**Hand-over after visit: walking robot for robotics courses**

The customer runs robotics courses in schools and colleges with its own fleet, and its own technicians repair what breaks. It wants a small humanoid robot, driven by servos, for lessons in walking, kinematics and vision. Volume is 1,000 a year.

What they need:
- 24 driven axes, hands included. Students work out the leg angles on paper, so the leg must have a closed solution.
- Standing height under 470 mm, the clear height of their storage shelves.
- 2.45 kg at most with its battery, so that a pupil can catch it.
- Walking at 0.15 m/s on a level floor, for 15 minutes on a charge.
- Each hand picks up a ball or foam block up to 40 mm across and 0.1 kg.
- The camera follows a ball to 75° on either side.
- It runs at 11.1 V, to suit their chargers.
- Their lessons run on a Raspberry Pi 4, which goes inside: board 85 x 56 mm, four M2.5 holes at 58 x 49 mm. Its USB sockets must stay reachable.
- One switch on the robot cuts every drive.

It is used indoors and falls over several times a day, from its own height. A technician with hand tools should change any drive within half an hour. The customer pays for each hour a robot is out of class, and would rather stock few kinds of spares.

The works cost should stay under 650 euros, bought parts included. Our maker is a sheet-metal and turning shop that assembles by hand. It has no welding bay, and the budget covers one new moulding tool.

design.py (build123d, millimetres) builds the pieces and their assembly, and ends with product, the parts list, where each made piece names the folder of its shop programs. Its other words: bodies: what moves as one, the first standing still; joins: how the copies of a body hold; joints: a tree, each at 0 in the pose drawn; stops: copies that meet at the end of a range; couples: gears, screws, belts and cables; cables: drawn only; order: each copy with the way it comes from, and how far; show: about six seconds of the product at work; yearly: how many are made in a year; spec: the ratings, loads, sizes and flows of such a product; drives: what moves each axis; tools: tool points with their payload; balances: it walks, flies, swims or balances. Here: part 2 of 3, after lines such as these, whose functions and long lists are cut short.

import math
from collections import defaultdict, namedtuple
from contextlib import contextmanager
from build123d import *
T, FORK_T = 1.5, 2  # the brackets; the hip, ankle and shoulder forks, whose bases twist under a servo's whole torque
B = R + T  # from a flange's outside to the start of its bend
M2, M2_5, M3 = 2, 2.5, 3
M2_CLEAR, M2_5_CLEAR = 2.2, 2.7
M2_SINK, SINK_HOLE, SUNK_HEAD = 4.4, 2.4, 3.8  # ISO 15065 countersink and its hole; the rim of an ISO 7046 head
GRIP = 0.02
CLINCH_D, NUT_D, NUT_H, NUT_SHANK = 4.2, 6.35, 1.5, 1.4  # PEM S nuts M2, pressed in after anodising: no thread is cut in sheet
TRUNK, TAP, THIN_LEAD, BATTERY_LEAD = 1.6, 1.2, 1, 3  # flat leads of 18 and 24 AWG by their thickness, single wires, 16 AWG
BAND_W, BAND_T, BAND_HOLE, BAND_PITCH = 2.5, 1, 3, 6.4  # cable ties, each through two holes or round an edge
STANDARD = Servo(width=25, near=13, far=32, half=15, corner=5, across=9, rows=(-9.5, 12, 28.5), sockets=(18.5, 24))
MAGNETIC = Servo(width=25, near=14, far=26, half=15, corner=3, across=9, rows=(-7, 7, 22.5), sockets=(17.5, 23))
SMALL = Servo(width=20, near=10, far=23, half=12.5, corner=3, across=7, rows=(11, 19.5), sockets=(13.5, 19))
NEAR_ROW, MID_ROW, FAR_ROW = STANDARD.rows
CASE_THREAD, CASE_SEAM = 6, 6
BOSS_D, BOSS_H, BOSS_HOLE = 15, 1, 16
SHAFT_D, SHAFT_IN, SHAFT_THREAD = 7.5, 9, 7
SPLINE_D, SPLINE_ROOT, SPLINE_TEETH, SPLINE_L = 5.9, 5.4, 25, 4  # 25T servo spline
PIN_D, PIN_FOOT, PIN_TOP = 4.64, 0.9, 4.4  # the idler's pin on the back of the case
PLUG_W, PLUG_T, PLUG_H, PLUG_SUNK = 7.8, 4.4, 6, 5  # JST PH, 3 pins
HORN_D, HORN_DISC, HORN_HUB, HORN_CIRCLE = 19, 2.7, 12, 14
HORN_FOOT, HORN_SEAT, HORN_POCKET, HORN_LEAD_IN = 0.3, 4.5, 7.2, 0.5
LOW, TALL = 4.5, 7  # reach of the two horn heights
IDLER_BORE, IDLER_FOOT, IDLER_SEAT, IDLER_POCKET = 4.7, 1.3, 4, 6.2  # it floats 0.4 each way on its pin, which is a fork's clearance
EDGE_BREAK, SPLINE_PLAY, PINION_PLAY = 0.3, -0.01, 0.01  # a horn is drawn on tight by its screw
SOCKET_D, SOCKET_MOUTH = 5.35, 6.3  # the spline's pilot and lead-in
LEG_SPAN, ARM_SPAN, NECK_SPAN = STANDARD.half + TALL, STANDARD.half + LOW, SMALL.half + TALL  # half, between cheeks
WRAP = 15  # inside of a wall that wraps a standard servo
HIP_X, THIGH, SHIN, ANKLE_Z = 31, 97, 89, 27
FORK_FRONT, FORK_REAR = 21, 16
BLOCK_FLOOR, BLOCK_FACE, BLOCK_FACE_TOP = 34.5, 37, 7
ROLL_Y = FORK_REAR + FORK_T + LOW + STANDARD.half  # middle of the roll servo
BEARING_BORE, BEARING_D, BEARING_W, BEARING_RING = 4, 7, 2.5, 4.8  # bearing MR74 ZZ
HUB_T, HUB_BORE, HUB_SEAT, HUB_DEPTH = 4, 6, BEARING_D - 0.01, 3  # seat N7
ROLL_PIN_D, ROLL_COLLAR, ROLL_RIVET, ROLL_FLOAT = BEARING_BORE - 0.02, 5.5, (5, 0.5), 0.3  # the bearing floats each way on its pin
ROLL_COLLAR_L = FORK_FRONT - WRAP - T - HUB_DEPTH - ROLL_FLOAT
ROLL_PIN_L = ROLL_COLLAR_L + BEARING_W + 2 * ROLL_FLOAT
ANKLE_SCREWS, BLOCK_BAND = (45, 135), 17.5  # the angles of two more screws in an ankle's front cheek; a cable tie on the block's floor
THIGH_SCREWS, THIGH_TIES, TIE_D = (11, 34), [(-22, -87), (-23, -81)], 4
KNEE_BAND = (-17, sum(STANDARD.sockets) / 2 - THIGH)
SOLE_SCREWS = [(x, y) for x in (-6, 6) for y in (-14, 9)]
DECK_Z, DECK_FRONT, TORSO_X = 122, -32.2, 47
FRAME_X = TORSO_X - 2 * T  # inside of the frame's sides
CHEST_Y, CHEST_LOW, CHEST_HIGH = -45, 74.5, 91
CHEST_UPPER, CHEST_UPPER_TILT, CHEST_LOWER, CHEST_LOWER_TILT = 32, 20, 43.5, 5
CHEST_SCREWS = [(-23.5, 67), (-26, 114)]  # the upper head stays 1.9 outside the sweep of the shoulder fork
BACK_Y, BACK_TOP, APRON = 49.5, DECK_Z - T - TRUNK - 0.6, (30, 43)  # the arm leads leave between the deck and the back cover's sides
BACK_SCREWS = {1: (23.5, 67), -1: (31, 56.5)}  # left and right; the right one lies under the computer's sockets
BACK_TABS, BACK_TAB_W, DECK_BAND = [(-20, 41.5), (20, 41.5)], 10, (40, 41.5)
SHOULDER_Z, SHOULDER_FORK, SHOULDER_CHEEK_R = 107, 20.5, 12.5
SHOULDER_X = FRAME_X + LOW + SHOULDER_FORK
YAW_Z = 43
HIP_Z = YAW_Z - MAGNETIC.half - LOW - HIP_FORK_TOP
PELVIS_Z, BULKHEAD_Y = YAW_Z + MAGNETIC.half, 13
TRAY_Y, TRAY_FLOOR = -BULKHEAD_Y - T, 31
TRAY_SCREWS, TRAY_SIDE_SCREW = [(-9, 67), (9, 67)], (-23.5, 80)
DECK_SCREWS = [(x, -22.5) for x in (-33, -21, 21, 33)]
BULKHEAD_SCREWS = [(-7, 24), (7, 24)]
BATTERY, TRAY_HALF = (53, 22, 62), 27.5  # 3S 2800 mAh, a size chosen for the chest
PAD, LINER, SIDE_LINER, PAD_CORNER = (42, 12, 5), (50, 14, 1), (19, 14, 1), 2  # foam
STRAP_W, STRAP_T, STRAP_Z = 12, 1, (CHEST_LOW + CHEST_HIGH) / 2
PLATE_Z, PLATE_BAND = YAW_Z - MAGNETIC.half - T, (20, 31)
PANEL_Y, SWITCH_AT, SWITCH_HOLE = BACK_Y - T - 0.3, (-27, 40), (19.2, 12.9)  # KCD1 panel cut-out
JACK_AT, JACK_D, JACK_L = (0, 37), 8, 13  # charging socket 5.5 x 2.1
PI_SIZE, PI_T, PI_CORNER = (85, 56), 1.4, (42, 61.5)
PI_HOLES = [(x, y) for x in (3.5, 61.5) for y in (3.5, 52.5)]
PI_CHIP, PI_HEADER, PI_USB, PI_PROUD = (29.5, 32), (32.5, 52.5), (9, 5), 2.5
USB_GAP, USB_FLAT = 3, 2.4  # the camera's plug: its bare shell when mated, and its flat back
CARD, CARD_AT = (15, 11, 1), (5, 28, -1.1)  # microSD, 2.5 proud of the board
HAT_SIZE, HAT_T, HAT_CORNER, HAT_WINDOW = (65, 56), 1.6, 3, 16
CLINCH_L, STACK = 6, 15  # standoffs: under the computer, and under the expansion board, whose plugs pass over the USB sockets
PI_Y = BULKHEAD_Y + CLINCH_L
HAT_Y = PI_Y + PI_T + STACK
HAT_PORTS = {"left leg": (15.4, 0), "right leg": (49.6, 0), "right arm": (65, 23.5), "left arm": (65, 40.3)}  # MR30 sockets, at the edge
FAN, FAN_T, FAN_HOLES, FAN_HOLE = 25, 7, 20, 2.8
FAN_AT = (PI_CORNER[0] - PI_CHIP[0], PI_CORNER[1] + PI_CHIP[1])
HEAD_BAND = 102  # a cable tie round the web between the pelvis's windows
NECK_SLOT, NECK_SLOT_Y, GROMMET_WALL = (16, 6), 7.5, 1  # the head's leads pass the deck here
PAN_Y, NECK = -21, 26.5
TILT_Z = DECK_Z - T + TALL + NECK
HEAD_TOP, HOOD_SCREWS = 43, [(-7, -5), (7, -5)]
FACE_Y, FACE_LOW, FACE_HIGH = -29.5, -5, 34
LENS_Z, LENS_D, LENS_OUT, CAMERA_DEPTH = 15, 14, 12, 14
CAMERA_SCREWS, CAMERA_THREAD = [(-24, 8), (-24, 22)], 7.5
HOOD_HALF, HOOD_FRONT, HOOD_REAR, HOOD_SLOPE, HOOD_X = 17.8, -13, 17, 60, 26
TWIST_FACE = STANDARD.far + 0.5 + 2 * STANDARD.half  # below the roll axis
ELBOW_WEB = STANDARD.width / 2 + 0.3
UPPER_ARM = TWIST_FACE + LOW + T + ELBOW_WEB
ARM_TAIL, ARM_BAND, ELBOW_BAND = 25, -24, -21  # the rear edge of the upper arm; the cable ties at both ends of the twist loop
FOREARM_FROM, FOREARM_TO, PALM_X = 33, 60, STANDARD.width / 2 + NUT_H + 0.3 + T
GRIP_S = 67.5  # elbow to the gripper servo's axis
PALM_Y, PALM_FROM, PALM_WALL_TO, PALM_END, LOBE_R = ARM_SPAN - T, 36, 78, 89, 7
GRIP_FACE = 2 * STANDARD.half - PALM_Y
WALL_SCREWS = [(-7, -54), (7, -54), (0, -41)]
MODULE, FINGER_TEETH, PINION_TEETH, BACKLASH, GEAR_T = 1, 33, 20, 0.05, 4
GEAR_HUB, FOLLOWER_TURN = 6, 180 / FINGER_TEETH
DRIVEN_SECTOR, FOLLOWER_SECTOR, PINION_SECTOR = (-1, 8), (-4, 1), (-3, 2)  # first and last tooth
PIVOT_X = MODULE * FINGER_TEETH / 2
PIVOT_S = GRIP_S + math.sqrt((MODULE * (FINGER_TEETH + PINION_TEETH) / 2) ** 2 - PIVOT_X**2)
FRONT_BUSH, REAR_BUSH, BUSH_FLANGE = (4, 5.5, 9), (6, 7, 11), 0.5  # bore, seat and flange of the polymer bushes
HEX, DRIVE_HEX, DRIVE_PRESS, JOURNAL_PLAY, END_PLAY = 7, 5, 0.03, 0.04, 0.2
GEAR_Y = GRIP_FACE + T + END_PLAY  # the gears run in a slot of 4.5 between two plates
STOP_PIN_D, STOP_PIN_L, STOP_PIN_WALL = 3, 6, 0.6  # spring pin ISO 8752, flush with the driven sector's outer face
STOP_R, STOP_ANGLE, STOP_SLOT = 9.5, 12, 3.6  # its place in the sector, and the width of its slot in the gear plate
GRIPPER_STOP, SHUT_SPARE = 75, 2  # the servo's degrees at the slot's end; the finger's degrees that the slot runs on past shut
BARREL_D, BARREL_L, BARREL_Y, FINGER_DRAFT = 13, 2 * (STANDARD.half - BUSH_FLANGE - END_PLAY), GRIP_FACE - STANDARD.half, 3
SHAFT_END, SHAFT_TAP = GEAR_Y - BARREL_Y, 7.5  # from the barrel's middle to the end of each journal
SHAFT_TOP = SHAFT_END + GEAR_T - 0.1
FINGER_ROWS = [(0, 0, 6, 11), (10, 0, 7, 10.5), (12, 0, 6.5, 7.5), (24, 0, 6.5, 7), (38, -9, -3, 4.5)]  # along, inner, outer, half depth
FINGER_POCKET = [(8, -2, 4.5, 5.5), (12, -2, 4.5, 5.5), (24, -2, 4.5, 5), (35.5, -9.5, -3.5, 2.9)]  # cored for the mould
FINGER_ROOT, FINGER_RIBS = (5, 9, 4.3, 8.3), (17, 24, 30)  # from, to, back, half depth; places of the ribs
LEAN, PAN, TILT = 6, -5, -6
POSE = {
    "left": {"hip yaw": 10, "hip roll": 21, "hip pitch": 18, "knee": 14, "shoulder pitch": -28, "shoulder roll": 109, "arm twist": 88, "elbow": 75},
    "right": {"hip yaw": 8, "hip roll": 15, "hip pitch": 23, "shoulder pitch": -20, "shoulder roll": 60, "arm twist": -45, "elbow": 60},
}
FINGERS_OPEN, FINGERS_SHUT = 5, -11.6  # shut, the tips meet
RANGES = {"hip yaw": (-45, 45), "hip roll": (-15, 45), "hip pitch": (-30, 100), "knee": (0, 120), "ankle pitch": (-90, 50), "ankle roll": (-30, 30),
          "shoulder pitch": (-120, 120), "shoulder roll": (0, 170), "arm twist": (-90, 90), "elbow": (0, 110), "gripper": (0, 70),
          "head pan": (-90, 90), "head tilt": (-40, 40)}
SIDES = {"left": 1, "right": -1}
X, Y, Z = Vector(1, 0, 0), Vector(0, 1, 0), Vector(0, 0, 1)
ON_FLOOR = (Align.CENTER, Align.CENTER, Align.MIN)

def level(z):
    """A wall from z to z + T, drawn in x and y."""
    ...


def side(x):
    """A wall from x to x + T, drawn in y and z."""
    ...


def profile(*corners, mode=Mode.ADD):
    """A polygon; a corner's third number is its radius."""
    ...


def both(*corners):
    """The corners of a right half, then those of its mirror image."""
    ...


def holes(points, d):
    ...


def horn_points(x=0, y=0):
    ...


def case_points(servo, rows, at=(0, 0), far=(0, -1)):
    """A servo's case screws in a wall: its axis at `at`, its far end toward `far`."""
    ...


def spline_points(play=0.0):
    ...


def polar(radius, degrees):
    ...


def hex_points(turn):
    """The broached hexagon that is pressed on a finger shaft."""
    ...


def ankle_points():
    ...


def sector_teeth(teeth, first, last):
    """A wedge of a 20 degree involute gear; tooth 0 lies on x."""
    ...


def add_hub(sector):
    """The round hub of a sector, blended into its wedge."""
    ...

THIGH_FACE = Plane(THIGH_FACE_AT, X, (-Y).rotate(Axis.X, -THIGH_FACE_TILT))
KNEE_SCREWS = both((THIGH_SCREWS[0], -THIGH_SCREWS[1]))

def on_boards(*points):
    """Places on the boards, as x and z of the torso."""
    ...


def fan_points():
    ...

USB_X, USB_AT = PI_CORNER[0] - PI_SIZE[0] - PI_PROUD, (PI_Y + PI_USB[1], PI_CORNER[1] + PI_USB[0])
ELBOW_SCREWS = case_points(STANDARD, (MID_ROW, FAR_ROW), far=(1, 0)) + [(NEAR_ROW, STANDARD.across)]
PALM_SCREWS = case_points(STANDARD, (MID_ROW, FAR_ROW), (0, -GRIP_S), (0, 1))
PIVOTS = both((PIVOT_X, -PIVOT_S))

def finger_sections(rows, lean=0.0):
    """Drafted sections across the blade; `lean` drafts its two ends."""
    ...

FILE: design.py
def finger_hollow():
    """The room inside the blade and its root, open on the gripping side."""
    start, end, back, half = FINGER_ROOT
    with BuildPart() as hollow:
        loft(finger_sections(FINGER_POCKET, lean=1), ruled=True)
        with BuildSketch(side(back)) as root:
            with Locations(((start + end) / 2, 0)):
                RectangleRounded(end - start, 2 * half, 1)
        extrude(root.sketch, -back - BARREL_D / 2, taper=-1)
        for along in FINGER_RIBS:
            with BuildSketch() as rib:
                profile((-12, along - 0.45), (8, along - 0.85), (8, along + 0.85), (-12, along + 0.45))
            extrude(rib.sketch, BARREL_L / 2, both=True, mode=Mode.SUBTRACT)
    return hollow.part


def make_finger():
    """Moulded on its shaft: pivot on z, blade along y, gripping side toward -x."""
    hollow = finger_hollow()
    with BuildPart() as finger:
        loft(finger_sections(FINGER_ROWS), ruled=True)
        Cylinder(BARREL_D / 2, BARREL_L)
        add(hollow, mode=Mode.SUBTRACT)
        with BuildSketch():
            RegularPolygon(HEX / 2, 6, major_radius=False)
        extrude(amount=BARREL_L / 2, both=True, mode=Mode.SUBTRACT)
    return finger.part


def make_finger_shaft():
    """Hexagon bar with a journal at each end, and at the top a smaller hexagon for the sector."""
    with BuildPart() as shaft:
        with BuildSketch(level(SHAFT_END)):
            RegularPolygon(DRIVE_HEX / 2, 6, major_radius=False)
        extrude(amount=SHAFT_TOP - SHAFT_END)
        with BuildSketch():
            RegularPolygon(HEX / 2, 6, major_radius=False)
        extrude(amount=BARREL_L / 2, both=True)
        for bush, way in ((FRONT_BUSH, -1), (REAR_BUSH, 1)):
            with BuildSketch():
                Circle((bush[0] - JOURNAL_PLAY) / 2)
            extrude(amount=way * SHAFT_END)
        chamfer(shaft.edges().sort_by(Axis.Z)[0], 0.2)
        chamfer(shaft.edges().group_by(Axis.Z)[-1], EDGE_BREAK)
        for size, end in ((M3, Pos(0, 0, SHAFT_TOP)), (M2_5, Pos(0, 0, -SHAFT_END) * Rot(180, 0, 0))):
            with Locations(end):
                Hole(size / 2, SHAFT_TAP)
    return shaft.part


def make_driven_sector():
    """Meshes with the servo's pinion and with the other finger, and carries the stop pin."""
    with BuildPart() as gear:
        with BuildSketch() as sector:
            sector_teeth(FINGER_TEETH, *DRIVEN_SECTOR)
            add_hub(sector)
            profile(*hex_points(0), mode=Mode.SUBTRACT)
            holes([polar(STOP_R, STOP_ANGLE)], STOP_PIN_D)
        extrude(amount=GEAR_T)
    return gear.part


def make_follower_sector():
    with BuildPart() as gear:
        with BuildSketch() as sector:
            sector_teeth(FINGER_TEETH, *FOLLOWER_SECTOR)
            add_hub(sector)
            profile(*hex_points(-FOLLOWER_TURN), mode=Mode.SUBTRACT)
        extrude(amount=GEAR_T)
    return gear.part


def make_pinion():
    with BuildPart() as gear:
        with BuildSketch() as sector:
            sector_teeth(PINION_TEETH, *PINION_SECTOR)
            add_hub(sector)
            profile(*spline_points(PINION_PLAY), mode=Mode.SUBTRACT)
        extrude(amount=GEAR_T)
    return gear.part


# ======== Horns and roll bearings
def horn_body(reach, foot, bore, seat, pocket_d):
    """Hub, disc, four tapped holes, and the seat of the centre screw; z = 0 is the servo's face."""
    pocket = [(pocket_d / 2, reach), (pocket_d / 2, seat)] if reach > seat else []
    with BuildSketch(Plane.XZ) as section:
        profile((bore / 2, foot), (HORN_HUB / 2, foot), (HORN_HUB / 2, reach - HORN_DISC), (HORN_D / 2, reach - HORN_DISC),
                (HORN_D / 2, reach - HORN_LEAD_IN), (HORN_D / 2 - HORN_LEAD_IN, reach), *pocket, (bore / 2, seat))
    revolve(section.sketch, Axis.Z)
    with Locations(*[(x, y, reach) for x, y in horn_points()]):
        Hole(M2 / 2, HORN_DISC)


def horn(reach):
    """The spline runs right through, so that the broach does too; the centre screw's flange covers it."""
    with BuildPart() as part:
        horn_body(reach, HORN_FOOT, SOCKET_D, HORN_SEAT, HORN_POCKET)
        with BuildSketch(level(HORN_FOOT)):
            profile(*spline_points(SPLINE_PLAY))
        extrude(amount=HORN_SEAT - HORN_FOOT, mode=Mode.SUBTRACT)
        with Locations(level(HORN_FOOT)):
            Cone(SOCKET_MOUTH / 2, SOCKET_MOUTH / 2 - 1, 1, align=ON_FLOOR, mode=Mode.SUBTRACT)
    return part.part


def idler(reach):
    with BuildPart() as part:
        horn_body(reach, IDLER_FOOT, IDLER_BORE, IDLER_SEAT, IDLER_POCKET)
    return part.part


def make_horn_low():
    return horn(LOW)


def make_horn_tall():
    return horn(TALL)


def make_idler_low():
    return idler(LOW)


def make_idler_tall():
    return idler(TALL)


def make_roll_hub():
    """Carries a roll fork's front cheek on its bearing; z = 0 is the cheek."""
    with BuildPart() as hub:
        with BuildSketch(Plane.XZ):
            profile((HUB_SEAT / 2 + EDGE_BREAK, 0), (HORN_D / 2 - HORN_LEAD_IN, 0), (HORN_D / 2, -HORN_LEAD_IN), (HORN_D / 2, -HUB_T),
                    (HUB_BORE / 2, -HUB_T), (HUB_BORE / 2, -HUB_DEPTH), (HUB_SEAT / 2, -HUB_DEPTH), (HUB_SEAT / 2, -EDGE_BREAK))
        revolve(axis=Axis.Z)
        with Locations(*horn_points(), *ankle_points()):
            Hole(M2 / 2)
    return hub.part


def tube(outside, bore, length):
    with BuildPart() as part:
        Cylinder(outside / 2, length, align=ON_FLOOR)
        Hole(bore / 2)
    return part.part


def roll_pin(*tail):
    """z = 0 is the block's front; the collar is chamfered to touch the inner ring only, and the journal ends short of the cheek."""
    bore, journal, collar, ring = M2_5 / 2, ROLL_PIN_D / 2, ROLL_COLLAR / 2, BEARING_RING / 2
    with BuildPart() as pin:
        with BuildSketch(Plane.XZ):
            profile((bore, tail[-1][1]), (bore, ROLL_PIN_L), (journal - 0.2, ROLL_PIN_L), (journal, ROLL_PIN_L - 0.2), (journal, ROLL_COLLAR_L),
                    (ring, ROLL_COLLAR_L), (collar, ROLL_COLLAR_L - collar + ring), (collar, 0), (journal, 0), *tail)
        revolve(axis=Axis.Z)
    return pin.part


def make_roll_pin():
    """Riveted into the block's front wall."""
    head, height = ROLL_RIVET
    return roll_pin((ROLL_PIN_D / 2, -T), (head / 2, -T), (head / 2, -T - height))


# ======== Bought parts
def plug_outline(grip=0.0):
    """The plug's housing with its key."""
    Rectangle(PLUG_W + grip, PLUG_T + grip)
    with Locations((0, -PLUG_T / 2)):
        Rectangle(3, 1)


def case_rows(servo, idler_side, pin):
    """Flat-backed cases have a further pair of holes beside the axis."""
    return servo.rows + ((0,) if idler_side and not pin and servo is STANDARD else ())


def servo_case(servo, pin, band=False):
    """The case with its output boss, tapped holes and two chain sockets; with a pin for an idler horn, or flat-backed."""
    w, back = servo.width / 2, Plane((0, 0, -servo.half), -X, -Z)
    outline = both((w, -servo.near, servo.corner), (w, servo.far, 2))
    with BuildPart() as case:
        with BuildSketch():
            profile(*outline)
        extrude(amount=servo.half, both=True)
        chamfer(case.edges().group_by(Axis.Z)[0] + case.edges().group_by(Axis.Z)[-1], 1)
        for z, height, depth in [(-CASE_SEAM, 2 * CASE_SEAM, 0.6)] if band else [(-CASE_SEAM - 0.3, 0.3, 0.3), (CASE_SEAM, 0.3, 0.3)]:
            with BuildSketch(level(z)):
                profile(*outline)
                offset(amount=-depth, mode=Mode.SUBTRACT)
            extrude(amount=height, mode=Mode.SUBTRACT)
        with Locations(level(servo.half)):
            Cylinder(BOSS_D / 2, BOSS_H, align=ON_FLOOR)
            Cylinder(HORN_HUB / 2 + 0.3, BOSS_H, align=ON_FLOOR, mode=Mode.SUBTRACT)
            Hole(SHAFT_D / 2 + 0.02, SHAFT_IN + 0.1)
            with Locations(*case_points(servo, servo.rows, far=(0, 1))):
                Hole(M2 / 2, CASE_THREAD)
        with Locations(back):
            with Locations(*case_points(servo, case_rows(servo, True, pin), far=(0, 1))):
                Hole(M2 / 2, CASE_THREAD)
            if pin:
                Cylinder(BOSS_D / 2, PIN_FOOT, align=ON_FLOOR)
                Cylinder(PIN_D / 2, PIN_TOP, align=ON_FLOOR)
                chamfer(case.edges().sort_by(Axis.Z)[0], EDGE_BREAK)
                with Locations((0, 0, PIN_TOP)):
                    Hole(M3 / 2, SHAFT_THREAD)
        with BuildSketch(back):
            profile(*both((PLUG_W / 2 + 0.6, servo.sockets[0] - 3.2), (PLUG_W / 2 + 0.6, servo.far)))
        extrude(amount=-PLUG_SUNK, mode=Mode.SUBTRACT)
        with BuildSketch(back.offset(-PLUG_SUNK)):
            with Locations(*[(0, y) for y in servo.sockets]):
                plug_outline()
        extrude(amount=-PLUG_H, mode=Mode.SUBTRACT)
    return case.part


def make_yaw_servo_shell():
    """The aluminium middle of the yaw servo's case."""
    w = MAGNETIC.width / 2
    with BuildPart() as shell:
        with BuildSketch():
            profile(*both((w, -MAGNETIC.near, MAGNETIC.corner), (w, MAGNETIC.far, 2)))
            offset(amount=-0.6, mode=Mode.SUBTRACT)
        extrude(amount=CASE_SEAM, both=True)
    return shell.part


def make_servo_output():
    """z = 0 is the servo's face."""
    with BuildPart() as output:
        with BuildSketch(level(-SHAFT_IN)):
            Circle(SHAFT_D / 2)
        extrude(amount=SHAFT_IN + HORN_FOOT)
        with BuildSketch(level(HORN_FOOT)):
            profile(*spline_points())
        extrude(amount=SPLINE_L)
        with Locations((0, 0, HORN_FOOT + SPLINE_L)):
            Hole(M3 / 2, SHAFT_THREAD)
    return output.part


def make_bus_plug():
    with BuildPart() as plug:
        with BuildSketch():
            plug_outline(GRIP)
        extrude(amount=-PLUG_H)
    return plug.part


def screw(d, length, head):
    """ISO 4762 socket, ISO 7380 button or flanged, or ISO 7046 countersunk head."""
    with BuildPart() as part:
        with BuildSketch(Plane.XZ):
            if head == "socket":
                top, key, deep = d, 0.75 * d, 1.1
                rim = [(d / 2, 0), (0.95 * d, 0), (0.95 * d, d - 0.3), (0.95 * d - 0.3, d)]
            elif head == "button":
                top, key, deep, r = {M2_5: (1.4, 1.5, 0.9, 2.35), M3: (1.65, 2, 1.1, 2.85)}[d]
                rim = [(d / 2, 0), (r, 0), (r, 0.25), (0.85 * r, 0.55 * top), (0.5 * r, top)]
            elif head == "flanged":
                top, key, deep = 1.65, 2, 1.1
                rim = [(d / 2, 0), (3.45, 0), (3.45, 0.6), (2.6, 0.6), (1.4, top)]
            else:
                top, key, deep = 0, 1.3, 0.8
                rim = [(d / 2, (d - M2_SINK) / 2), (SUNK_HEAD / 2, (SUNK_HEAD - M2_SINK) / 2), (SUNK_HEAD / 2, 0)]
            profile((0, -length), (d / 2, -length), *rim, (0, top))
        revolve(axis=Axis.Z)
        with BuildSketch(level(top)):
            RegularPolygon(key / 2, 6, major_radius=False)
        extrude(amount=-deep, mode=Mode.SUBTRACT)
    return part.part


def make_bearing_outer():
    with BuildPart() as ring:
        with BuildSketch(Plane.XZ):
            inner, shield, outer = BEARING_RING / 2 + 0.05, 3.1, BEARING_D / 2
            profile((inner, 0.3), (shield, 0.3), (shield, 0), (outer, 0), (outer, BEARING_W), (shield, BEARING_W), (shield, BEARING_W - 0.3),
                    (inner, BEARING_W - 0.3))
        revolve(axis=Axis.Z)
    return ring.part


def make_clinch_nut():
    with BuildPart() as nut:
        Cylinder(NUT_D / 2, NUT_H, align=ON_FLOOR)
        Cylinder(CLINCH_D / 2, 2 * NUT_SHANK)
        with BuildSketch() as knurl:
            profile(*[polar(CLINCH_D / 2 + (0.045 if k % 2 else -0.1), 15 * k) for k in range(24)])
        extrude(knurl.sketch, -NUT_SHANK / 2)
        Hole(M2 / 2)
    return nut.part


def hexagon_nut(d, across, height):
    with BuildPart() as nut:
        with BuildSketch():
            RegularPolygon(across / 2, 6, major_radius=False)
            Circle(d / 2, mode=Mode.SUBTRACT)
        extrude(amount=height)
    return nut.part


def bush(bore, seat, flange):
    """z = 0 is the underside of its flange."""
    with BuildPart() as part:
        Cylinder(flange / 2, BUSH_FLANGE, align=ON_FLOOR)
        with BuildSketch():
            Circle(seat / 2 + GRIP)
        extrude(amount=-T)
        Hole(bore / 2)
    return part.part


def make_stop_pin():
    """A slotted spring pin, as it sits in its hole."""
    outer, inner, lead_in = (STOP_PIN_D + GRIP) / 2, STOP_PIN_D / 2 - STOP_PIN_WALL, 0.5
    with BuildPart() as pin:
        with BuildSketch(Plane.XZ):
            profile((inner, 0), (outer - 0.2, 0), (outer, lead_in), (outer, STOP_PIN_L - lead_in), (outer - 0.2, STOP_PIN_L), (inner, STOP_PIN_L))
        revolve(axis=Axis.Z, revolution_arc=350)
    return pin.part


def make_cable_tie():
    """Drawn tight round the sheet, which lies under z = 0, and a lead that runs along y on it."""
    half = (BAND_PITCH + BAND_T) / 2
    with BuildPart() as tie:
        with BuildSketch(Plane.XZ):
            profile(*both((half, -T - BAND_T, BAND_T), (half, TRUNK + BAND_T, BAND_T)))
            profile(*both((half - BAND_T, -T), (half - BAND_T, TRUNK)), mode=Mode.SUBTRACT)
        extrude(amount=BAND_W / 2, both=True)
        with Locations((half + 1, 0, 0.2)):
            Box(3.5, 4, TRUNK + BAND_T - 0.2, align=ON_FLOOR)
    return tie.part


def make_grommet():
    """z = 0 is the deck's underside; its slit is not drawn"""
    with BuildPart() as grommet:
        with BuildSketch():
            SlotOverall(*NECK_SLOT)
        extrude(amount=T)
        with BuildSketch(level(-GROMMET_WALL), level(T)):
            SlotOverall(*[size + 2 * GROMMET_WALL for size in NECK_SLOT])
        extrude(amount=GROMMET_WALL)
        with BuildSketch():
            SlotOverall(*[size - 2 * GROMMET_WALL for size in NECK_SLOT])
        extrude(amount=T + GROMMET_WALL, both=True, mode=Mode.SUBTRACT)
    return grommet.part


def make_battery_strap():
    """Round the pack and the tray's back, whose rear face is y = 0; its overlap is not drawn"""
    half, deep = BATTERY[0] / 2, T + LINER[2] + BATTERY[1]
    with BuildPart() as strap:
        with BuildSketch():
            profile(*both((half + STRAP_T, -deep - STRAP_T, 3 + STRAP_T), (half + STRAP_T, STRAP_T, 0.5 + STRAP_T)))
            profile(*both((half, -deep, 3), (half, 0, 0.5)), mode=Mode.SUBTRACT)
        extrude(amount=STRAP_W / 2, both=True)
    return strap.part


def make_charging_socket():
    """z = 0 is the panel's face."""
    with BuildPart() as socket:
        with BuildSketch(Plane.XZ):
            profile((0, -JACK_L), (3.25, -JACK_L), (3.25, -8), (JACK_D / 2, -8), (JACK_D / 2, 0), (5, 0), (5, 2), (2.8, 2), (2.8, -7), (1, -7),
                    (1, 1), (0, 1))
        revolve(axis=Axis.Z)
    return socket.part


def make_stack_standoff():
    with BuildPart() as post:
        with BuildSketch():
            RegularPolygon(2, 6, major_radius=False)
        extrude(amount=STACK)
        with BuildSketch():
            Circle(M2_5 / 2)
        extrude(amount=-5)
        with Locations((0, 0, STACK)):
            Hole(M2_5 / 2, 6)
    return post.part


def make_thigh_tie():
    with BuildPart() as tie:
        Cylinder(TIE_D / 2, 2 * LEG_SPAN)
        with Locations(Pos(0, 0, LEG_SPAN), Pos(0, 0, -LEG_SPAN) * Rot(180, 0, 0)):
            Hole(M2 / 2, 6)
    return tie.part


def make_computer():
    """Raspberry Pi 4: processor, memory, header base, network and USB sockets, power, video and sound sockets, card slot."""
    parts = [(PI_CHIP, 15, 15, 2.4), ((45, 32), 10, 15, 1), (PI_HEADER, 51, 5, 2.4), ((77, 45.75), 21, 16, 13.5), ((79, 27), 17, 14.5, 15.5),
             ((79, PI_USB[0]), 17, 14.5, 15.5), ((11.2, 3.5), 9, 7, 3.2), ((26, 3.5), 7, 7, 3), ((39.5, 3.5), 7, 7, 3), ((54, 6), 7, 12, 6),
             ((46.5, 12), 3, 21, 5.5), ((4, 28), 3, 21, 5.5), ((12, 42), 11, 13, 1.6)]
    with BuildPart() as computer:
        with BuildSketch():
            RectangleRounded(*PI_SIZE, 3, align=Align.MIN)
            holes(PI_HOLES, M2_5_CLEAR)
        extrude(amount=PI_T)
        for (x, y), length, width, height in parts:
            with Locations((x, y, PI_T)):
                Box(length, width, height, align=ON_FLOOR)
        with Locations((CARD_AT[0] + 3, CARD_AT[1], -1.4)):
            Box(13, 13, 1.4, align=ON_FLOOR)
        with Locations(CARD_AT):
            Box(*CARD, align=ON_FLOOR, mode=Mode.SUBTRACT)
        with BuildSketch(side(PI_SIZE[0] + PI_PROUD)):
            with Locations(*[(y, z) for y in (PI_USB[0], 27) for z in (PI_USB[1], 13)]):
                Rectangle(12, 4.5)  # USB type A
            with Locations((45.75, 7.5)):
                Rectangle(12, 8)
        extrude(amount=-9, mode=Mode.SUBTRACT)
    return computer.part


def make_memory_card():
    with BuildPart() as card:
        Box(CARD[0], CARD[1] + GRIP, CARD[2], align=ON_FLOOR)
    return card.part


def make_heat_sink():
    with BuildPart() as sink:
        Box(14, 14, 1.5, align=ON_FLOOR)
        with GridLocations(3.25, 0, 5, 1):
            Box(1, 14, 6, align=ON_FLOOR)
    return sink.part


def make_fan():
    with BuildPart() as fan:
        with BuildSketch():
            RectangleRounded(FAN, FAN, 2)
            Circle(FAN / 2 - 1, mode=Mode.SUBTRACT)
            with GridLocations(FAN_HOLES, FAN_HOLES, 2, 2):
                Circle(FAN_HOLE / 2, mode=Mode.SUBTRACT)
        extrude(amount=FAN_T)
        Cylinder(6, FAN_T - 1, align=ON_FLOOR)
        Box(FAN - 1, 1.5, 1, align=ON_FLOOR)
        with PolarLocations(8, 7):
            with Locations((0, 0, FAN_T / 2)):
                Box(5.5, 4.5, 0.6, rotation=(40, 0, 0))
    return fan.part


def make_battery():
    with BuildPart() as battery:
        Box(*BATTERY, align=ON_FLOOR)
        fillet(battery.edges(), 3)
    return battery.part


def make_main_switch():
    with BuildPart() as switch:
        Box(21, 15, 2, align=ON_FLOOR)
        with Locations((0, 0, -11)):
            Box(19, 12.7, 11, align=ON_FLOOR)
        with Locations((-3.5, 0, -17), (3.5, 0, -17)):
            Box(0.8, 4.8, 6, align=ON_FLOOR)
        with BuildSketch(Plane.XZ):
            profile((-8, 2), (8, 2), (8, 5), (0, 3.2), (-8, 3))
        extrude(amount=5, both=True)
    return switch.part


def make_camera():
    """The square housing; z = 0 is its front."""
    with BuildPart() as camera:
        with BuildSketch():
            RectangleRounded(2 * SMALL.half, 25, 2)
        extrude(amount=-CAMERA_DEPTH)
        with BuildSketch(Plane.XZ):
            outer = LENS_D / 2
            profile((0, 0), (outer, 0), (outer, 5), (outer - 0.6, 5), (outer - 0.6, 6.5), (outer, 6.5), (outer, LENS_OUT - 1), (outer - 1, LENS_OUT),
                    (5, LENS_OUT), (4.5, LENS_OUT - 1.2), (5, LENS_OUT - 1.2), (5, LENS_OUT - 2), (0, LENS_OUT - 2))
        revolve(axis=Axis.Z)
        for way in (-1, 1):
            with Locations(*[Plane((way * SMALL.half, z - LENS_Z, FACE_Y - y), z_dir=X * way) for y, z in CAMERA_SCREWS]):
                Hole(M2 / 2, CAMERA_THREAD)
    return camera.part

def make_lens():
    with BuildPart() as lens:
        with BuildSketch(Plane.XZ):
            with BuildLine():
                Polyline((0, LENS_OUT + 0.3), (0, LENS_OUT - 2), (5, LENS_OUT - 2), (5, LENS_OUT - 1.2), (4.4, LENS_OUT - 1.2))
                RadiusArc((4.4, LENS_OUT - 1.2), (0, LENS_OUT + 0.3), -7.5)
            make_face()
        revolve(axis=Axis.Z)
    return lens.part


def make_camera_plug():
    """Flat, angled USB type A plug with a shell of 12; z = 0 is the socket's mouth."""
    with BuildPart() as plug:
        with BuildSketch(level(USB_GAP)):
            RectangleRounded(15, 8, 2)
        extrude(amount=USB_FLAT)
        with BuildSketch(level(USB_GAP)):
            Rectangle(12 + GRIP, 4.5 + GRIP)
        extrude(amount=-12)
    return plug.part


# ======== Where the links stand
def turned(frame, vector):
    """A direction of the frame, seen from the floor."""
    return (frame * Pos(vector)).position - frame.position


def upward(frame):
    """The floor's up, seen from the frame."""
    return Vector([turned(frame, axis).Z for axis in (X, Y, Z)])


FRAMES, JOINTS, ANGLES = {}, {}, {}


def hinge(name, on, moves, at, axis, angle, twist=0):
    FRAMES[moves] = FRAMES[on] * Pos(at) * Location((0, 0, 0), axis, angle) * Rot(0, 0, twist)
    ANGLES[name] = angle
    low, high = RANGES.get(name.removeprefix("left ").removeprefix("right "), (None, None))
    JOINTS[name] = {"name": name, "type": "hinge", "on": on, "moves": moves, "at": FRAMES[moves].position, "axis": turned(FRAMES[on], axis)}
    if low is not None:
        JOINTS[name]["range"] = [low - angle, high - angle]


def stand_leg(s, way):
    pose = POSE[s]
    hinge(f"{s} hip yaw", "torso", f"{s} hip fork", Vector(way * HIP_X, 0, HIP_Z), Z * way, pose["hip yaw"])
    hinge(f"{s} hip roll", f"{s} hip fork", f"{s} hip", Z * 0, Y * -way, pose["hip roll"])
    hinge(f"{s} hip pitch", f"{s} hip", f"{s} thigh", Z * 0, -X, pose["hip pitch"])
    if "knee" not in pose:
        up, drop = upward(FRAMES[f"{s} thigh"]), (FRAMES[f"{s} thigh"] * Pos(0, 0, -THIGH)).position.Z - FRAMES["left ankle"].position.Z
        pose["knee"] = math.degrees(math.atan2(-up.Y, up.Z) + math.acos(drop / SHIN / math.hypot(up.Y, up.Z)))
    hinge(f"{s} knee", f"{s} thigh", f"{s} shin", Z * -THIGH, X, pose["knee"])
    up = upward(FRAMES[f"{s} shin"])
    hinge(f"{s} ankle pitch", f"{s} shin", f"{s} ankle", Z * -SHIN, X, math.degrees(math.atan2(-up.Y, up.Z)))
    hinge(f"{s} ankle roll", f"{s} ankle", f"{s} foot", Z * 0, Y * way, way * math.degrees(math.asin(up.X)))


GEAR_RATIO = FINGER_TEETH / PINION_TEETH


def hang_arm(s, way):
    pose = POSE[s]
    hinge(f"{s} shoulder pitch", "torso", f"{s} shoulder", Vector(way * SHOULDER_X, 0, SHOULDER_Z), -X, pose["shoulder pitch"])
    hinge(f"{s} shoulder roll", f"{s} shoulder", f"{s} upper arm", Z * 0, Y * -way, pose["shoulder roll"])
    hinge(f"{s} arm twist", f"{s} upper arm", f"{s} elbow link", Z * -UPPER_ARM, Z * way, pose["arm twist"], twist=-90)
    hinge(f"{s} elbow", f"{s} elbow link", f"{s} forearm", Z * 0, -Y, pose["elbow"])
    hinge(f"{s} gripper", f"{s} forearm", f"{s} pinion", Z * -GRIP_S, Y, (FINGERS_OPEN - FINGERS_SHUT) * GEAR_RATIO)
    hinge(f"{s} driven finger", f"{s} forearm", f"{s} finger 1", Vector(PIVOT_X, 0, -PIVOT_S), -Y, FINGERS_OPEN)
    hinge(f"{s} following finger", f"{s} forearm", f"{s} finger 2", Vector(-PIVOT_X, 0, -PIVOT_S), Y, FINGERS_OPEN)


FRAMES["torso"] = Rot(LEAN, 0, 0)
stand_leg("left", 1)
FRAMES["torso"] = Pos(0, 0, ANKLE_Z - FRAMES["left ankle"].position.Z) * Rot(LEAN, 0, 0)
hinge("head pan", "torso", "neck", Vector(0, PAN_Y, TILT_Z), Z, PAN)
hinge("head tilt", "neck", "head", Z * 0, X, TILT)
for s, way in SIDES.items():
    stand_leg(s, way)
    hang_arm(s, way)


# ======== The copies, in the order of assembly
PLACES, BODIES, STEPS, JOINS, DRIVES, COUPLES, PORTS = defaultdict(list), {body: [] for body in FRAMES}, [[]], [], [], [], {}
HERE, STOPS = Location(), []


def copy(piece, body, at):
    PLACES[piece].append(at)
    BODIES[body].append(f"{piece}-{len(PLACES[piece])}")
    return BODIES[body][-1]


def put(names, *moves):
    """One step; the moves lead from its place outward."""
    step = {"put": names}
    if len(moves) == 1:
        step |= {"from": moves[0].normalized(), "travel": round(moves[0].length, 1)}
    elif moves:
        step["path"] = moves
    STEPS[-1].append(step)


def fit(piece, body, at=HERE, *moves):
    """Puts one copy on a link; place and moves are in the link's frame."""
    name = copy(piece, body, FRAMES[body] * at)
    put([name], *[turned(FRAMES[body], move) for move in moves])
    return name


def drop(piece, body, face, points=((0, 0),), travel=8):
    """Puts copies on points of a face, along its normal."""
    names = [copy(piece, body, face * Pos(*point)) for point in points]
    put(names, turned(face, Z * travel))
    return names


def on_wall(piece, body, normal, distance, points, travel):
    """Copies on the face of a wall that lies `distance` along `normal`; points as the wall is drawn."""
    place = lambda a, b: normal * distance + (Vector(0, a, b) if normal.X else Vector(a, 0, b) if normal.Y else Vector(a, b, 0))
    names = [copy(piece, body, FRAMES[body] * Plane(place(*point), z_dir=normal).location) for point in points]
    put(names, turned(FRAMES[body], normal * travel))
    return names


def screws(kind, body, normal, distance, points):
    on_wall(kind, body, normal, distance, points, SCREWS[kind][1] + 1)


def clinch(sheet, names):
    JOINS.extend([name, sheet, "press"] for name in names)  # clinched: the sheet flows into the shank's undercut


def nuts(sheet, body, normal, distance, points):
    clinch(sheet, on_wall("Clinch nut M2", body, normal, distance, points, 3))


def tie(sheet, body, at, head, normal, piece="Cable tie"):
    """A cable tie on the face of a sheet that looks along `normal`, with its head toward `head`."""
    name = copy(piece, body, FRAMES[body] * Plane(at, head, normal).location)
    STEPS[-1].append({"put": [name], "in_place": "tied"})
    JOINS.append([name, sheet, "tie"])


def plug_in(socket, names):
    JOINS.extend([name, socket, "press"] for name in names)  # plugged: held by its contacts, and pulled out by hand


def stick(name, base):
    JOINS.append([name, base, "glue"])  # by its own adhesive film


@contextmanager
def aside(name, body, *moves):
    """A group that is built on the bench and then fitted as one."""
    STEPS.append([])
    yield
    steps = STEPS.pop()
    STEPS[-1].append({"group": name, "steps": steps})
    put([f"@{name}"], *[turned(FRAMES[body], move) for move in moves])


# name: thread, length, head, finish. Screws that go into metal are bought with a thread-locking patch, which their names omit
SCREWS = {f"Screw M2x{n}": (M2, n, "socket", "stainless steel") for n in (4, 5, 6, 8, 10, 20)}
SCREWS |= {f"Countersunk screw M2x{n}": (M2, n, "countersunk", "blackened steel") for n in (4, 5, 8, 14)}
SCREWS |= {f"Black screw M2.5x{n}": (M2_5, n, "button", "blackened steel") for n in (5, 6)}
SCREWS |= {"Button screw M2.5x5": (M2_5, 5, "button", "stainless steel"), "Button screw M3x6": (M3, 6, "button", "stainless steel")}
SCREWS |= {"Flanged screw M3x6": (M3, 6, "flanged", "stainless steel")}

# name: sizes, idler pin, grams, moving and stalled N m, degrees a second, what is bought
SERVOS = {
    "Dual servo": (STANDARD, True, 52, 2.5, 3.4, 330, "serial bus servo 11.1 V 3.4 N m, dual shaft, steel gearbox, ball bearings, potentiometer"),
    "Single servo": (STANDARD, False, 52, 2.5, 3.4, 330, "serial bus servo 11.1 V 3.4 N m, one shaft, steel gearbox, ball bearings, potentiometer"),
    "Yaw servo": (MAGNETIC, False, 52, 2.5, 3.4, 315, "serial bus servo 11.1 V 3.4 N m, steel gearbox, ball bearings, 12-bit magnetic encoder"),
    "Pan servo": (SMALL, False, 35, 0.9, 1.2, 300, "serial bus servo 11.1 V 1.2 N m, one shaft, steel gearbox, potentiometer"),
    "Tilt servo": (SMALL, True, 35, 0.9, 1.2, 300, "serial bus servo 11.1 V 1.2 N m, dual shaft, steel gearbox, potentiometer"),
}


class Drive:
    """One servo: its case on `body` with its axis at `at`, its output on `driven`."""

    def __init__(self, joint, kind, body, driven, at, out, far, reach=LOW):
        self.joint, self.kind, self.body, self.driven, self.reach = joint, kind, body, driven, reach
        self.servo, self.pin = SERVOS[kind][:2]
        self.plugs = self.servo.sockets[self.servo is SMALL:]
        self.seat = FRAMES[body] * Plane(at, far.cross(out), out).location
        self.faces = [self.seat * Rot(0, turn, 0) * Pos(0, 0, self.servo.half) for turn in (0, 180)]
        axis = turned(self.seat, Z)
        mark = next(v for v in (turned(FRAMES[driven], a) for a in (X, Y)) if abs(v.dot(axis)) < 0.01)
        self.horns = [Plane(face.position, mark, turned(face, Z)).location for face in self.faces[:1 + self.pin]]

    def unit(self, *moves, horns=True):
        """The servo with its leads plugged in and, unless a wall lies between, its horns."""
        with aside(f"{self.joint} servo", self.body, *moves):
            self.case = copy(f"{self.kind} case", self.body, self.seat)
            self.output = copy(f"{self.kind} output", self.driven, self.horns[0])
            put([self.case, self.output] + ([copy("Yaw servo shell", self.body, self.seat)] if self.servo is MAGNETIC else []))
            plug_in(self.case, drop("Bus plug", self.body, self.faces[1] * Pos(0, 0, -PLUG_SUNK), [(0, y) for y in self.plugs], 12))
            if horns:
                self.put_horns()
        PORTS[self.joint] = self
        rated, peak, speed = SERVOS[self.kind][3:6]
        DRIVES.append({"joint": self.joint, "by": [self.case, self.output], "rated": rated, "peak": peak, "speed": speed})
        return self

    def put_horns(self):
        for piece, face in zip(("Horn", "Idler"), self.horns):
            drop(f"{piece} {'low' if self.reach == LOW else 'tall'}", self.driven, face, travel=5)

    def mount(self, faces, rows, kind="Screw M2x6", wall=T):
        """Case screws through a bracket into the output face (0), the back (1) or both."""
        for k in faces:
            drop(kind, self.body, self.faces[k] * Pos(0, 0, wall), case_points(self.servo, rows, far=(0, 1)), SCREWS[kind][1] + 1)

    def fasten(self, kind="Screw M2x4", wall=T):
        """Four screws through each cheek, and the centre screws; the idler's stays with the case."""
        for face, centre, body, seat in zip(self.horns, ("Flanged", "Button"), (self.driven, self.body), (HORN_SEAT, PIN_TOP)):
            drop(kind, self.driven, face * Pos(0, 0, self.reach + wall), horn_points(), 5)
            drop(f"{centre} screw M3x6", body, face * Pos(0, 0, seat))


@contextmanager
def roll_block(s, way, joint, fork, link, up):
    """A hip (up = Z) or an ankle (up = -Z). The roll servo goes on the fork's rear cheek;
    then the bracket, with the hub on its pin, its pitch servo and what hangs on that, slides between the cheeks."""
    block, flip = f"{s} {joint}", Rot(0, 0 if up == Z else 180, 0)
    roll = Drive(f"{s} {joint} roll", "Single servo", block, fork, Y * ROLL_Y, -Y, -up).unit(Y * 10)
    roll.fasten(wall=FORK_T)
    cheek = FRAMES[fork] * flip * Plane((0, -FORK_FRONT, 0), X, -Y).location
    pin = FRAMES[block] * Plane((0, -WRAP - T, 0), X, -Y).location
    with aside(f"{block} block", block, up * -60):
        bracket = fit("Block bracket", block, flip)
        JOINS.append([*drop("Roll pin", block, pin), bracket, "stake"])
        pitch = Drive(f"{s} {joint} pitch", "Dual servo", block, link, Z * 0, X * way, -up, TALL).unit(up * 35)
        pitch.mount((0, 1), (MID_ROW, FAR_ROW))
        tie(bracket, block, Y * BLOCK_BAND - up * BLOCK_FLOOR, X, up)
        with aside(f"{block} hub", fork, Y * -8):
            hub = copy("Roll hub", fork, cheek)
            put([hub])
            outer, inner = (copy(f"Bearing {ring}", body, cheek * Pos(0, 0, -HUB_DEPTH)) for ring, body in (("outer", fork), ("inner", block)))
            put([outer, inner], turned(cheek, Z * 5))
            JOINS.append([outer, hub, "press"])
        yield pitch
    roll.mount((1,), (0, FAR_ROW))
    drop("Black screw M2.5x5", block, pin * Pos(0, 0, ROLL_PIN_L), travel=10)
    drop("Screw M2x5", fork, cheek * Pos(0, 0, FORK_T), horn_points() + ankle_points() * (up != Z), 6)


def build_leg(s, way, hip):
    thigh, shin, foot = (f"{s} {link}" for link in ("thigh", "shin", "foot"))
    with aside(thigh, thigh, Z * -55):
        fit("Thigh", thigh)
        with aside(f"{s} knee unit", thigh, THIGH_FACE.z_dir * -50):
            holder = fit("Knee holder", thigh)
            bar = FRAMES[thigh] * THIGH_FACE.location * Pos(0, -THIGH_SCREWS[1], 0)
            drop("Nut bar", thigh, bar * Pos(0, 0, -T) * Rot(0, 180, 0))
            drop("Countersunk screw M2x4", thigh, bar)
            knee = Drive(f"{s} knee", "Dual servo", thigh, shin, Z * -THIGH, X * way, Z, TALL).unit(Z * -35)
            knee.mount((0, 1), (MID_ROW, FAR_ROW))
            for at in THIGH_TIES:
                fit("Thigh tie", thigh, Pos(0, *at) * Rot(0, 90, 0), X * 45)
            tie(holder, thigh, Vector(-way * (WRAP + T), *KNEE_BAND), Z, X * -way)
        drop("Black screw M2.5x6", thigh, FRAMES[thigh] * THIGH_FACE.offset(T).location, KNEE_SCREWS)
        for normal in (X, -X):
            screws("Screw M2x5", thigh, normal, LEG_SPAN + T, THIGH_TIES)
    hip.fasten()
    fit("Shin", shin, HERE, Z * -30)
    knee.fasten()
    with aside(foot, shin, Z * -55):
        fit(f"Foot {s}", foot)
        with aside(f"{s} ankle fork", foot, Z * 10):
            nuts(fit("Ankle fork", foot, Rot(0, 180, 0)), foot, Z, T + FORK_T - ANKLE_Z, SOLE_SCREWS)
        screws("Countersunk screw M2x5", foot, -Z, ANKLE_Z, SOLE_SCREWS)
        with roll_block(s, way, "ankle", foot, shin, -Z) as ankle:
            pass
    ankle.fasten()


def build_hip(s, way, yaw):
    fork = f"{s} hip fork"
    fit("Hip fork", fork, HERE, Z * -10)
    yaw.fasten("Countersunk screw M2x4", FORK_T)
    with roll_block(s, way, "hip", fork, f"{s} thigh", Z) as hip:
        build_leg(s, way, hip)


def build_hand(s):
    forearm, fingers = f"{s} forearm", (f"{s} finger 1", f"{s} finger 2")
    palm = fit("Palm", forearm)
    for normal in (X, -X):
        nuts(palm, forearm, normal, T - PALM_X, WALL_SCREWS)
    grip = Drive(f"{s} gripper", "Single servo", forearm, f"{s} pinion", Vector(0, GRIP_FACE - STANDARD.half, -GRIP_S), Y, Z)
    toward = math.degrees(math.atan2(PIVOT_S - GRIP_S, PIVOT_X))
    past = (toward + FINGERS_OPEN) / 360 * FINGER_TEETH % 1  # of a pitch, from the sector's tooth to the line of centres
    grip.horns = [FRAMES[forearm] * Plane((0, GRIP_FACE, -GRIP_S), X, Y).location * Rot(0, 0, toward + (past - 0.5) * 360 / PINION_TEETH)]
    grip.unit(Y * 35, horns=False)
    drop("Palm strap", forearm, grip.faces[1] * Pos(0, 0, T))
    grip.mount((1,), (0,), "Screw M2x8", 2 * T)
    JOINS.extend([name, palm, "press"] for name in on_wall("Front bush", forearm, Y, -PALM_Y, PIVOTS, 3))
    axis, shafts, sectors = Plane((0, 0, 0), X, Y).location, [], []
    for body, way in zip(fingers, (1, -1)):
        with aside(body, body, Y * 40):
            shafts.append(fit("Finger shaft", body, axis * Pos(0, 0, BARREL_Y)))
            JOINS.append([fit("Finger", body, Plane(Y * BARREL_Y, X * way, Y * way).location, Y * 40), shafts[-1], "overmould"])
    with aside(f"{s} gear plate", forearm, Y * 10):
        plate = fit("Gear plate", forearm)
        JOINS.extend([name, plate, "press"] for name in on_wall("Rear bush", forearm, -Y, -GRIP_FACE, PIVOTS, 3))
    grip.mount((0,), (NEAR_ROW,), "Countersunk screw M2x5")
    drop("Pinion shim", grip.driven, grip.horns[0] * Pos(0, 0, HORN_FOOT))
    pinion = drop("Pinion", grip.driven, grip.horns[0] * Pos(0, 0, GEAR_Y - GRIP_FACE))[0]
    driven, follower = (axis * Pos(0, 0, GEAR_Y) * Rot(0, 0, turn) for turn in (180, FOLLOWER_TURN))
    with aside(f"{s} driven sector", fingers[0], Y * 8):
        sectors.append(fit("Driven sector", fingers[0], driven))
        pin = fit("Stop pin", fingers[0], driven * Pos(*polar(STOP_R, STOP_ANGLE), GEAR_T - STOP_PIN_L), Y * 8)
        JOINS.append([pin, sectors[0], "press"])
    sectors.append(fit("Follower sector", fingers[1], follower, Y * 8))
    for body, shaft, sector in zip(fingers, shafts, sectors):
        JOINS.append([sector, shaft, "press"])
        screws("Button screw M2.5x5", body, -Y, SHAFT_END - BARREL_Y, [(0, 0)])
    for body in (grip.driven, *fingers):
        screws("Flanged screw M3x6", body, Y, GEAR_Y + GEAR_T, [(0, 0)])
    with aside(f"{s} palm back", forearm, Y * 8):
        back = fit("Palm back", forearm)
        clinch(back, on_wall("Clinch spacer", forearm, Y, GRIP_FACE + T, PALM_SCREWS, 8))
    COUPLES.append({"follows": f"{s} driven finger", "drive": f"{s} gripper", "ratio": 1 / GEAR_RATIO, "between": [sectors[0], pinion]})
    COUPLES.append({"follows": f"{s} following finger", "drive": f"{s} driven finger", "ratio": 1, "between": sectors[::-1]})
    STOPS.append({"joint": f"{s} gripper", "at": GRIPPER_STOP - ANGLES[f"{s} gripper"], "between": [pin, plate]})
    return grip


def build_arm(s, way, pitch):
    shoulder, upper, link, forearm = (f"{s} {link}" for link in ("shoulder", "upper arm", "elbow link", "forearm"))
    fit("Shoulder fork", shoulder, Rot(0, -90 * way, 0), X * way * 10)
    pitch.fasten("Countersunk screw M2x4", FORK_T)
    with aside(upper, upper, Z * -35):
        shell = fit("Upper arm", upper)
        twist = Drive(f"{s} arm twist", "Single servo", upper, link, Z * (STANDARD.half - TWIST_FACE), -Z, Y).unit(Z * 60)
        twist.mount((0,), (NEAR_ROW, MID_ROW))
        bracket = fit("Elbow bracket", link, HERE, Z * -10)
        twist.fasten("Countersunk screw M2x4")
        roll = Drive(f"{s} shoulder roll", "Dual servo", upper, shoulder, Z * 0, -Y, -Z).unit(Z * 30)
        roll.mount((0,), (MID_ROW, FAR_ROW))
        elbow = Drive(f"{s} elbow", "Dual servo", link, forearm, Z * 0, -Y, X).unit(Z * -30)
        for normal in (Y, -Y):
            screws("Screw M2x6", link, normal, WRAP + T, ELBOW_SCREWS)
    roll.fasten(wall=FORK_T)
    tie(shell, upper, Vector(way * WRAP, ARM_TAIL - (BAND_PITCH - BAND_T) / 2, ARM_BAND), -Y, X * -way)
    tie(bracket, link, Vector(ELBOW_BAND, 0, ELBOW_WEB), -Y, -Z)
    with aside(forearm, forearm, Z * -35):
        fit(f"Forearm {s}", forearm)
        with aside(f"{s} hand", forearm, Z * -30):
            grip = build_hand(s)
        grip.mount((1,), (MID_ROW, FAR_ROW), "Countersunk screw M2x8", 2 * T)
        screws("Countersunk screw M2x14", forearm, Y, ARM_SPAN + T, PALM_SCREWS)
        screws("Countersunk screw M2x4", forearm, -X, PALM_X + T, WALL_SCREWS)
        fit("Forearm cover", forearm, HERE, X * 8)
        screws("Screw M2x4", forearm, X, PALM_X + T, WALL_SCREWS)
    elbow.fasten()


def build_head(pan):
    pan.put_horns()
    fit("Neck fork", "neck", HERE, Z * 10)
    pan.fasten()
    with aside("head", "head", Z * 45):
        nuts(fit("Head frame", "head"), "head", -Z, T - HEAD_TOP, HOOD_SCREWS)
        tilt = Drive("head tilt", "Tilt servo", "head", "neck", Z * 0, X, Z, TALL).unit(Z * -25)
        tilt.mount((0, 1), SMALL.rows)
        eye = FRAMES["head"] * Plane((0, FACE_Y, LENS_Z), X, -Y).location
        put([copy("Camera", "head", eye), copy("Lens", "head", eye)], turned(eye, Z * 20))
        fit("Face plate", "head", HERE, Y * -20)
        for normal in (X, -X):
            screws("Screw M2x8", "head", normal, SMALL.half + 2 * T, CAMERA_SCREWS[:1])
    tilt.fasten()
    fit("Hood", "head", HERE, Z * 45)
    fit("Hood strap", "head", Pos(0, HOOD_SCREWS[0][1], HEAD_TOP + T), Z * 5)
    screws("Screw M2x6", "head", Z, HEAD_TOP + 2 * T, HOOD_SCREWS)
    for normal in (X, -X):
        fit("Hood spacer", "head", Plane(normal * (SMALL.half + 2 * T) + Vector(0, *CAMERA_SCREWS[1]), z_dir=normal).location, Y * -15)
        screws("Screw M2x20", "head", normal, HOOD_X, CAMERA_SCREWS[1:])


def board_plane(y):
    return Plane((PI_CORNER[0], y, PI_CORNER[1]), -X, Y).location


def build_torso():
    torso, frame = "torso", FRAMES["torso"]
    sides = fit("Frame", torso)
    for way, screw_at in BACK_SCREWS.items():
        nuts(sides, torso, X * -way, -FRAME_X, [CHEST_SCREWS[1], screw_at])
    shoulders, yaws = {}, {}
    for s, way in SIDES.items():
        at = Vector(way * (FRAME_X - STANDARD.half), 0, SHOULDER_Z)
        shoulders[s] = Drive(f"{s} shoulder pitch", "Single servo", torso, f"{s} shoulder", at, X * way, -Z).unit(X * way * -5, Z * -65, horns=False)
        shoulders[s].mount((0,), (NEAR_ROW, FAR_ROW))
        shoulders[s].put_horns()
    pan = Drive("head pan", "Pan servo", torso, "neck", Vector(0, PAN_Y, DECK_Z - T - SMALL.half), Z, Y, TALL).unit(Z * -65, horns=False)
    pan.mount((0,), SMALL.rows)
    with aside("pelvis", torso, Z * -65):
        pelvis = fit("Pelvis", torso)
        clinch(pelvis, drop("Clinch standoff", torso, frame * board_plane(BULKHEAD_Y), PI_HOLES))
        nuts(pelvis, torso, Y, -BULKHEAD_Y, TRAY_SCREWS)
        nuts(pelvis, torso, -Z, 2 * T - DECK_Z, BULKHEAD_SCREWS)
        for s, way in SIDES.items():
            yaws[s] = Drive(f"{s} hip yaw", "Yaw servo", torso, f"{s} hip fork", Vector(way * HIP_X, 0, YAW_Z), -Z, Y).unit(Z * -10)
            yaws[s].mount((1,), MAGNETIC.rows[:2])
        plate = fit("Switch plate", torso, HERE, Z * -30)
        for yaw in yaws.values():
            yaw.mount((0,), MAGNETIC.rows[2:])
        switch, socket = (Plane((x, PANEL_Y, z), X, Y).location for x, z in (SWITCH_AT, JACK_AT))
        JOINS.append([fit("Main switch", torso, switch, Y * 20), plate, "snap"])
        fit("Charging socket", torso, socket, Y * 15)
        fit("Socket nut", torso, socket * Pos(0, 0, -T) * Rot(0, 180, 0), Y * -12)
        with aside("tray", torso, Y * -10):
            tray = fit("Battery tray", torso)
            nuts(tray, torso, -Z, 2 * T - DECK_Z, DECK_SCREWS)
            for normal in (X, -X):
                nuts(tray, torso, normal, T - FRAME_X, [TRAY_SIDE_SCREW, CHEST_SCREWS[0]])
        screws("Countersunk screw M2x4", torso, -Y, T - TRAY_Y, TRAY_SCREWS)
        middle = TRAY_Y - B - LINER[1] / 2 - 2
        for face in (Plane((0, TRAY_Y - T, 66), X, -Y), Plane((0, TRAY_Y - T, 86), X, -Y), Plane((0, middle, TRAY_FLOOR), X, Z)):
            stick(fit("Tray liner", torso, face.location, face.z_dir * 25), tray)
        for normal in (X, -X):
            stick(fit("Side liner", torso, Plane(Vector(0, middle, 46) - normal * TRAY_HALF, Z, normal).location, normal * 5), tray)
    screws("Screw M2x4", torso, Z, DECK_Z, DECK_SCREWS + BULKHEAD_SCREWS)
    for normal in (X, -X):
        screws("Countersunk screw M2x4", torso, normal, FRAME_X + T, [TRAY_SIDE_SCREW])
    computer = fit("Computer", torso, board_plane(PI_Y), Y * 35)
    plug_in(computer, [fit("Memory card", torso, board_plane(PI_Y) * Pos(CARD_AT), X * 20)])
    stick(fit("Heat sink", torso, board_plane(PI_Y) * Pos(*PI_CHIP, PI_T + 2.4), Y * 30), computer)
    drop("Stack standoff", torso, frame * board_plane(PI_Y + PI_T), PI_HOLES, 30)
    fit("Expansion board", torso, board_plane(HAT_Y), Y * 30)
    drop("Button screw M2.5x5", torso, frame * board_plane(HAT_Y + HAT_T), PI_HOLES)
    plug_in(computer, [fit("Camera plug", torso, Plane((USB_X, *USB_AT), Z, -X).location, X * -15)])
    fit("Grommet", torso, Pos(0, NECK_SLOT_Y, DECK_Z - T), Z * 8)
    tie(pelvis, torso, Vector(0, BULKHEAD_Y, HEAD_BAND), X, -Y)
    for way in SIDES.values():
        tie(sides, torso, Vector(way * DECK_BAND[0], DECK_BAND[1], DECK_Z - T), -Y, -Z)
        tie(plate, torso, Vector(way * PLATE_BAND[0], PLATE_BAND[1], PLATE_Z), Y, -Z)
    fit("Battery", torso, Pos(0, TRAY_Y - T - LINER[2] - BATTERY[1] / 2, TRAY_FLOOR + LINER[2]), Y * -30)
    tie(tray, torso, Vector(0, TRAY_Y, STRAP_Z), X, Z, "Battery strap")
    with aside("chest", torso, Y * -35):
        chest = fit("Chest cover", torso)
        stick(fit("Battery pad", torso, Plane((0, CHEST_Y + T, STRAP_Z), -X, Y).location, Y * 35), chest)
        apron = Pos(0, CHEST_Y + T, CHEST_LOW) * Rot(CHEST_LOWER_TILT, 0, 0) * Plane((0, 0, LINER[1] / 2 + 1 - CHEST_LOWER), -X, Y).location
        stick(fit("Tray liner", torso, apron, Y * 35), chest)
    for normal in (X, -X):
        screws("Screw M2x6", torso, normal, TORSO_X, CHEST_SCREWS[:1])
        screws("Screw M2x4", torso, normal, TORSO_X, CHEST_SCREWS[1:])
    return pan, shoulders, yaws


def close_back():
    """Last, when every lead is plugged in and tied."""
    with aside("back", "torso", Y * 40):
        nuts(fit("Back cover", "torso"), "torso", -Z, 2 * T - DECK_Z, BACK_TABS)
        fit("Fan", "torso", Plane((FAN_AT[0], BACK_Y - T, FAN_AT[1]), X, -Y).location, Y * -30)
        screws("Screw M2x10", "torso", Y, BACK_Y, fan_points())
        on_wall("Nut M2", "torso", -Y, T + FAN_T - BACK_Y, fan_points(), 3)
    screws("Screw M2x4", "torso", Z, DECK_Z, BACK_TABS)
    for way, screw_at in BACK_SCREWS.items():
        screws("Screw M2x4", "torso", X * way, TORSO_X, [screw_at])


pan, shoulders, yaws = build_torso()
build_head(pan)
for s, way in SIDES.items():
    build_hip(s, way, yaws[s])
    build_arm(s, way, shoulders[s])
close_back()


# ======== Leads
# Battery rail, 11.1 V, 17.5 A from the pack, whose own board limits it: 16 AWG, XT60 plug, then two MOSFETs that the main switch turns on.
#   The switch is the stop: it cuts every drive. There are no brakes. Its three-pin plug doesn't enter the fan's two-pin socket.
#   A 12.6 V 2 A charger plugs in at the back, and reaches the pack's protection and balancing board by a lead of its own.
# Servo rail, behind the MOSFETs: three soldered mini blade fuses of 15 A (each leg, and the upper body), and four MR30 plugs, 15 A and 30 A peak.
#   Each servo has its own H-bridge and position sensor; a large one draws 2.2 A at rated torque and 3 A stalled, a small one 1.5 A stalled.
#   From each MR30 a three-wire trunk of 18 AWG (supply, ground, data) runs the limb's length. Taps are spliced to it, one for each of
#   a large servo's two JST PH sockets and one for a small servo, so that no 2 A contact carries more than 1.5 A.
#   Each tap has a resettable fuse in a sleeve at its splice, which holds 1.1 A and opens at 2.2 A.
#   The gripper's thin lead has one of 2.5 A as well, where it leaves the trunk at the elbow.
#   Each leg, 13.2 A rated and 18 A stalled: hip yaw, hip roll, hip pitch, knee, ankle pitch, ankle roll.
#   Left arm, 8.8 and 12 A: shoulder roll, twist, elbow, gripper.
#   Right arm, 15 and 21 A: the same, and by a second trunk both shoulder pitches, head pan and head tilt.
#   Walking takes about 4 A a leg. The pack can't stall all 24 at once, and the controller keeps their sum under its 17.5 A.
#   It stops a gripper as soon as the servo's reading lags; the gears and bushes bear a full stall all the same.
#   At every start it sets the torque limit of the hip and ankle roll servos to 85%, which spares their forks' bases.
# 5 V rail, 3 A from the board's step-down converter, which has a fuse of its own ahead of the limbs' fuses:
#   the computer through its header, the fan on a lead, the camera on the computer's USB.
# 3.3 V rail, from the board's own regulator: bus buffers, inertial sensor with compass, voltage monitor, key and lamp, all on the board.
# Every lead ends in a keyed plug at the board; those plugs, the flat leads' width and the taps' fuses and spare length are not drawn
PORT_Y, SOCKET_Y, LEAD_Y = HAT_Y + HAT_T + 2.6, HAT_Y + HAT_T + 6.3, BACK_Y - T - 1
HIP_LOOP, KNEE_LOOP, SHOULDER_LOOP, TWIST_LOOP = 58, 52, 105, 90  # free lengths, for the whole range of each joint
CABLES = []


def on(body, *points):
    """Corners of a lead's way, in a link's frame."""
    return [(body, (FRAMES[body] * Pos(point)).position) for point in points]


def lead(d, *ways, finish="black rubber"):
    """Runs straight from corner to corner, and takes each in as wide an arc as there is room for, up to a radius of 3.5 d."""
    corners = [corner for way in ways for corner in way]
    runs = [b[1] - a[1] for a, b in zip(corners, corners[1:])]
    tangents = [0, *(math.tan(math.radians(a.get_angle(b)) / 2) for a, b in zip(runs, runs[1:])), 0]
    radii = [0.98 * run.length / (a + b + 1e-6) for run, a, b in zip(runs, tangents, tangents[1:])]
    through = [[corners[0][0], corners[0][1], runs[0].normalized()]]
    for k, (body, at) in enumerate(corners[1:-1]):
        reach = tangents[k + 1] * min(radii[k], radii[k + 1], 3.5 * d)
        through += [[body, at + run.normalized() * way * reach, run.normalized()] for run, way in ((runs[k], -1), (runs[k + 1], 1))]
    CABLES.append({"d": d, "finish": finish, "through": through + [[corners[-1][0], corners[-1][1], runs[-1].normalized()]]})


def loop(length, start, end):
    """Slack between two links. Each end is a link, a point on it and the way that the loop stands off there."""
    corners = lambda reach: [on(body, Vector(at) + way * reach)[0] for body, at, way in (start, end)]
    taken = lambda reach: reach * (start[2].length + end[2].length) + (corners(reach)[0][1] - corners(reach)[1][1]).length
    return corners(next(reach for reach in range(length) if taken(reach) >= length))


def over(joint, height, along=None, aside=0):
    """The point `height` over a servo's plugs: between them, or `along` from its axis."""
    drive = PORTS[joint]
    return [(drive.body, (drive.faces[1] * Pos(aside, along or sum(drive.plugs) / len(drive.plugs), height - PLUG_SUNK)).position)]


def taps(joint, splice):
    for along in PORTS[joint].plugs:
        lead(TAP, over(joint, 0, along), splice)


def from_port(name, length):
    """Straight out of a limb's socket at the edge of the expansion board."""
    (x, z), = on_boards(HAT_PORTS[name])
    return on("torso", (x, PORT_Y, z), (x, PORT_Y, z - length) if name.endswith("leg") else (x - length, PORT_Y, z))


def from_socket(x, z):
    """From a small socket of the expansion board toward the back cover."""
    return on("torso", (x, SOCKET_Y, z), (x, LEAD_Y, z))
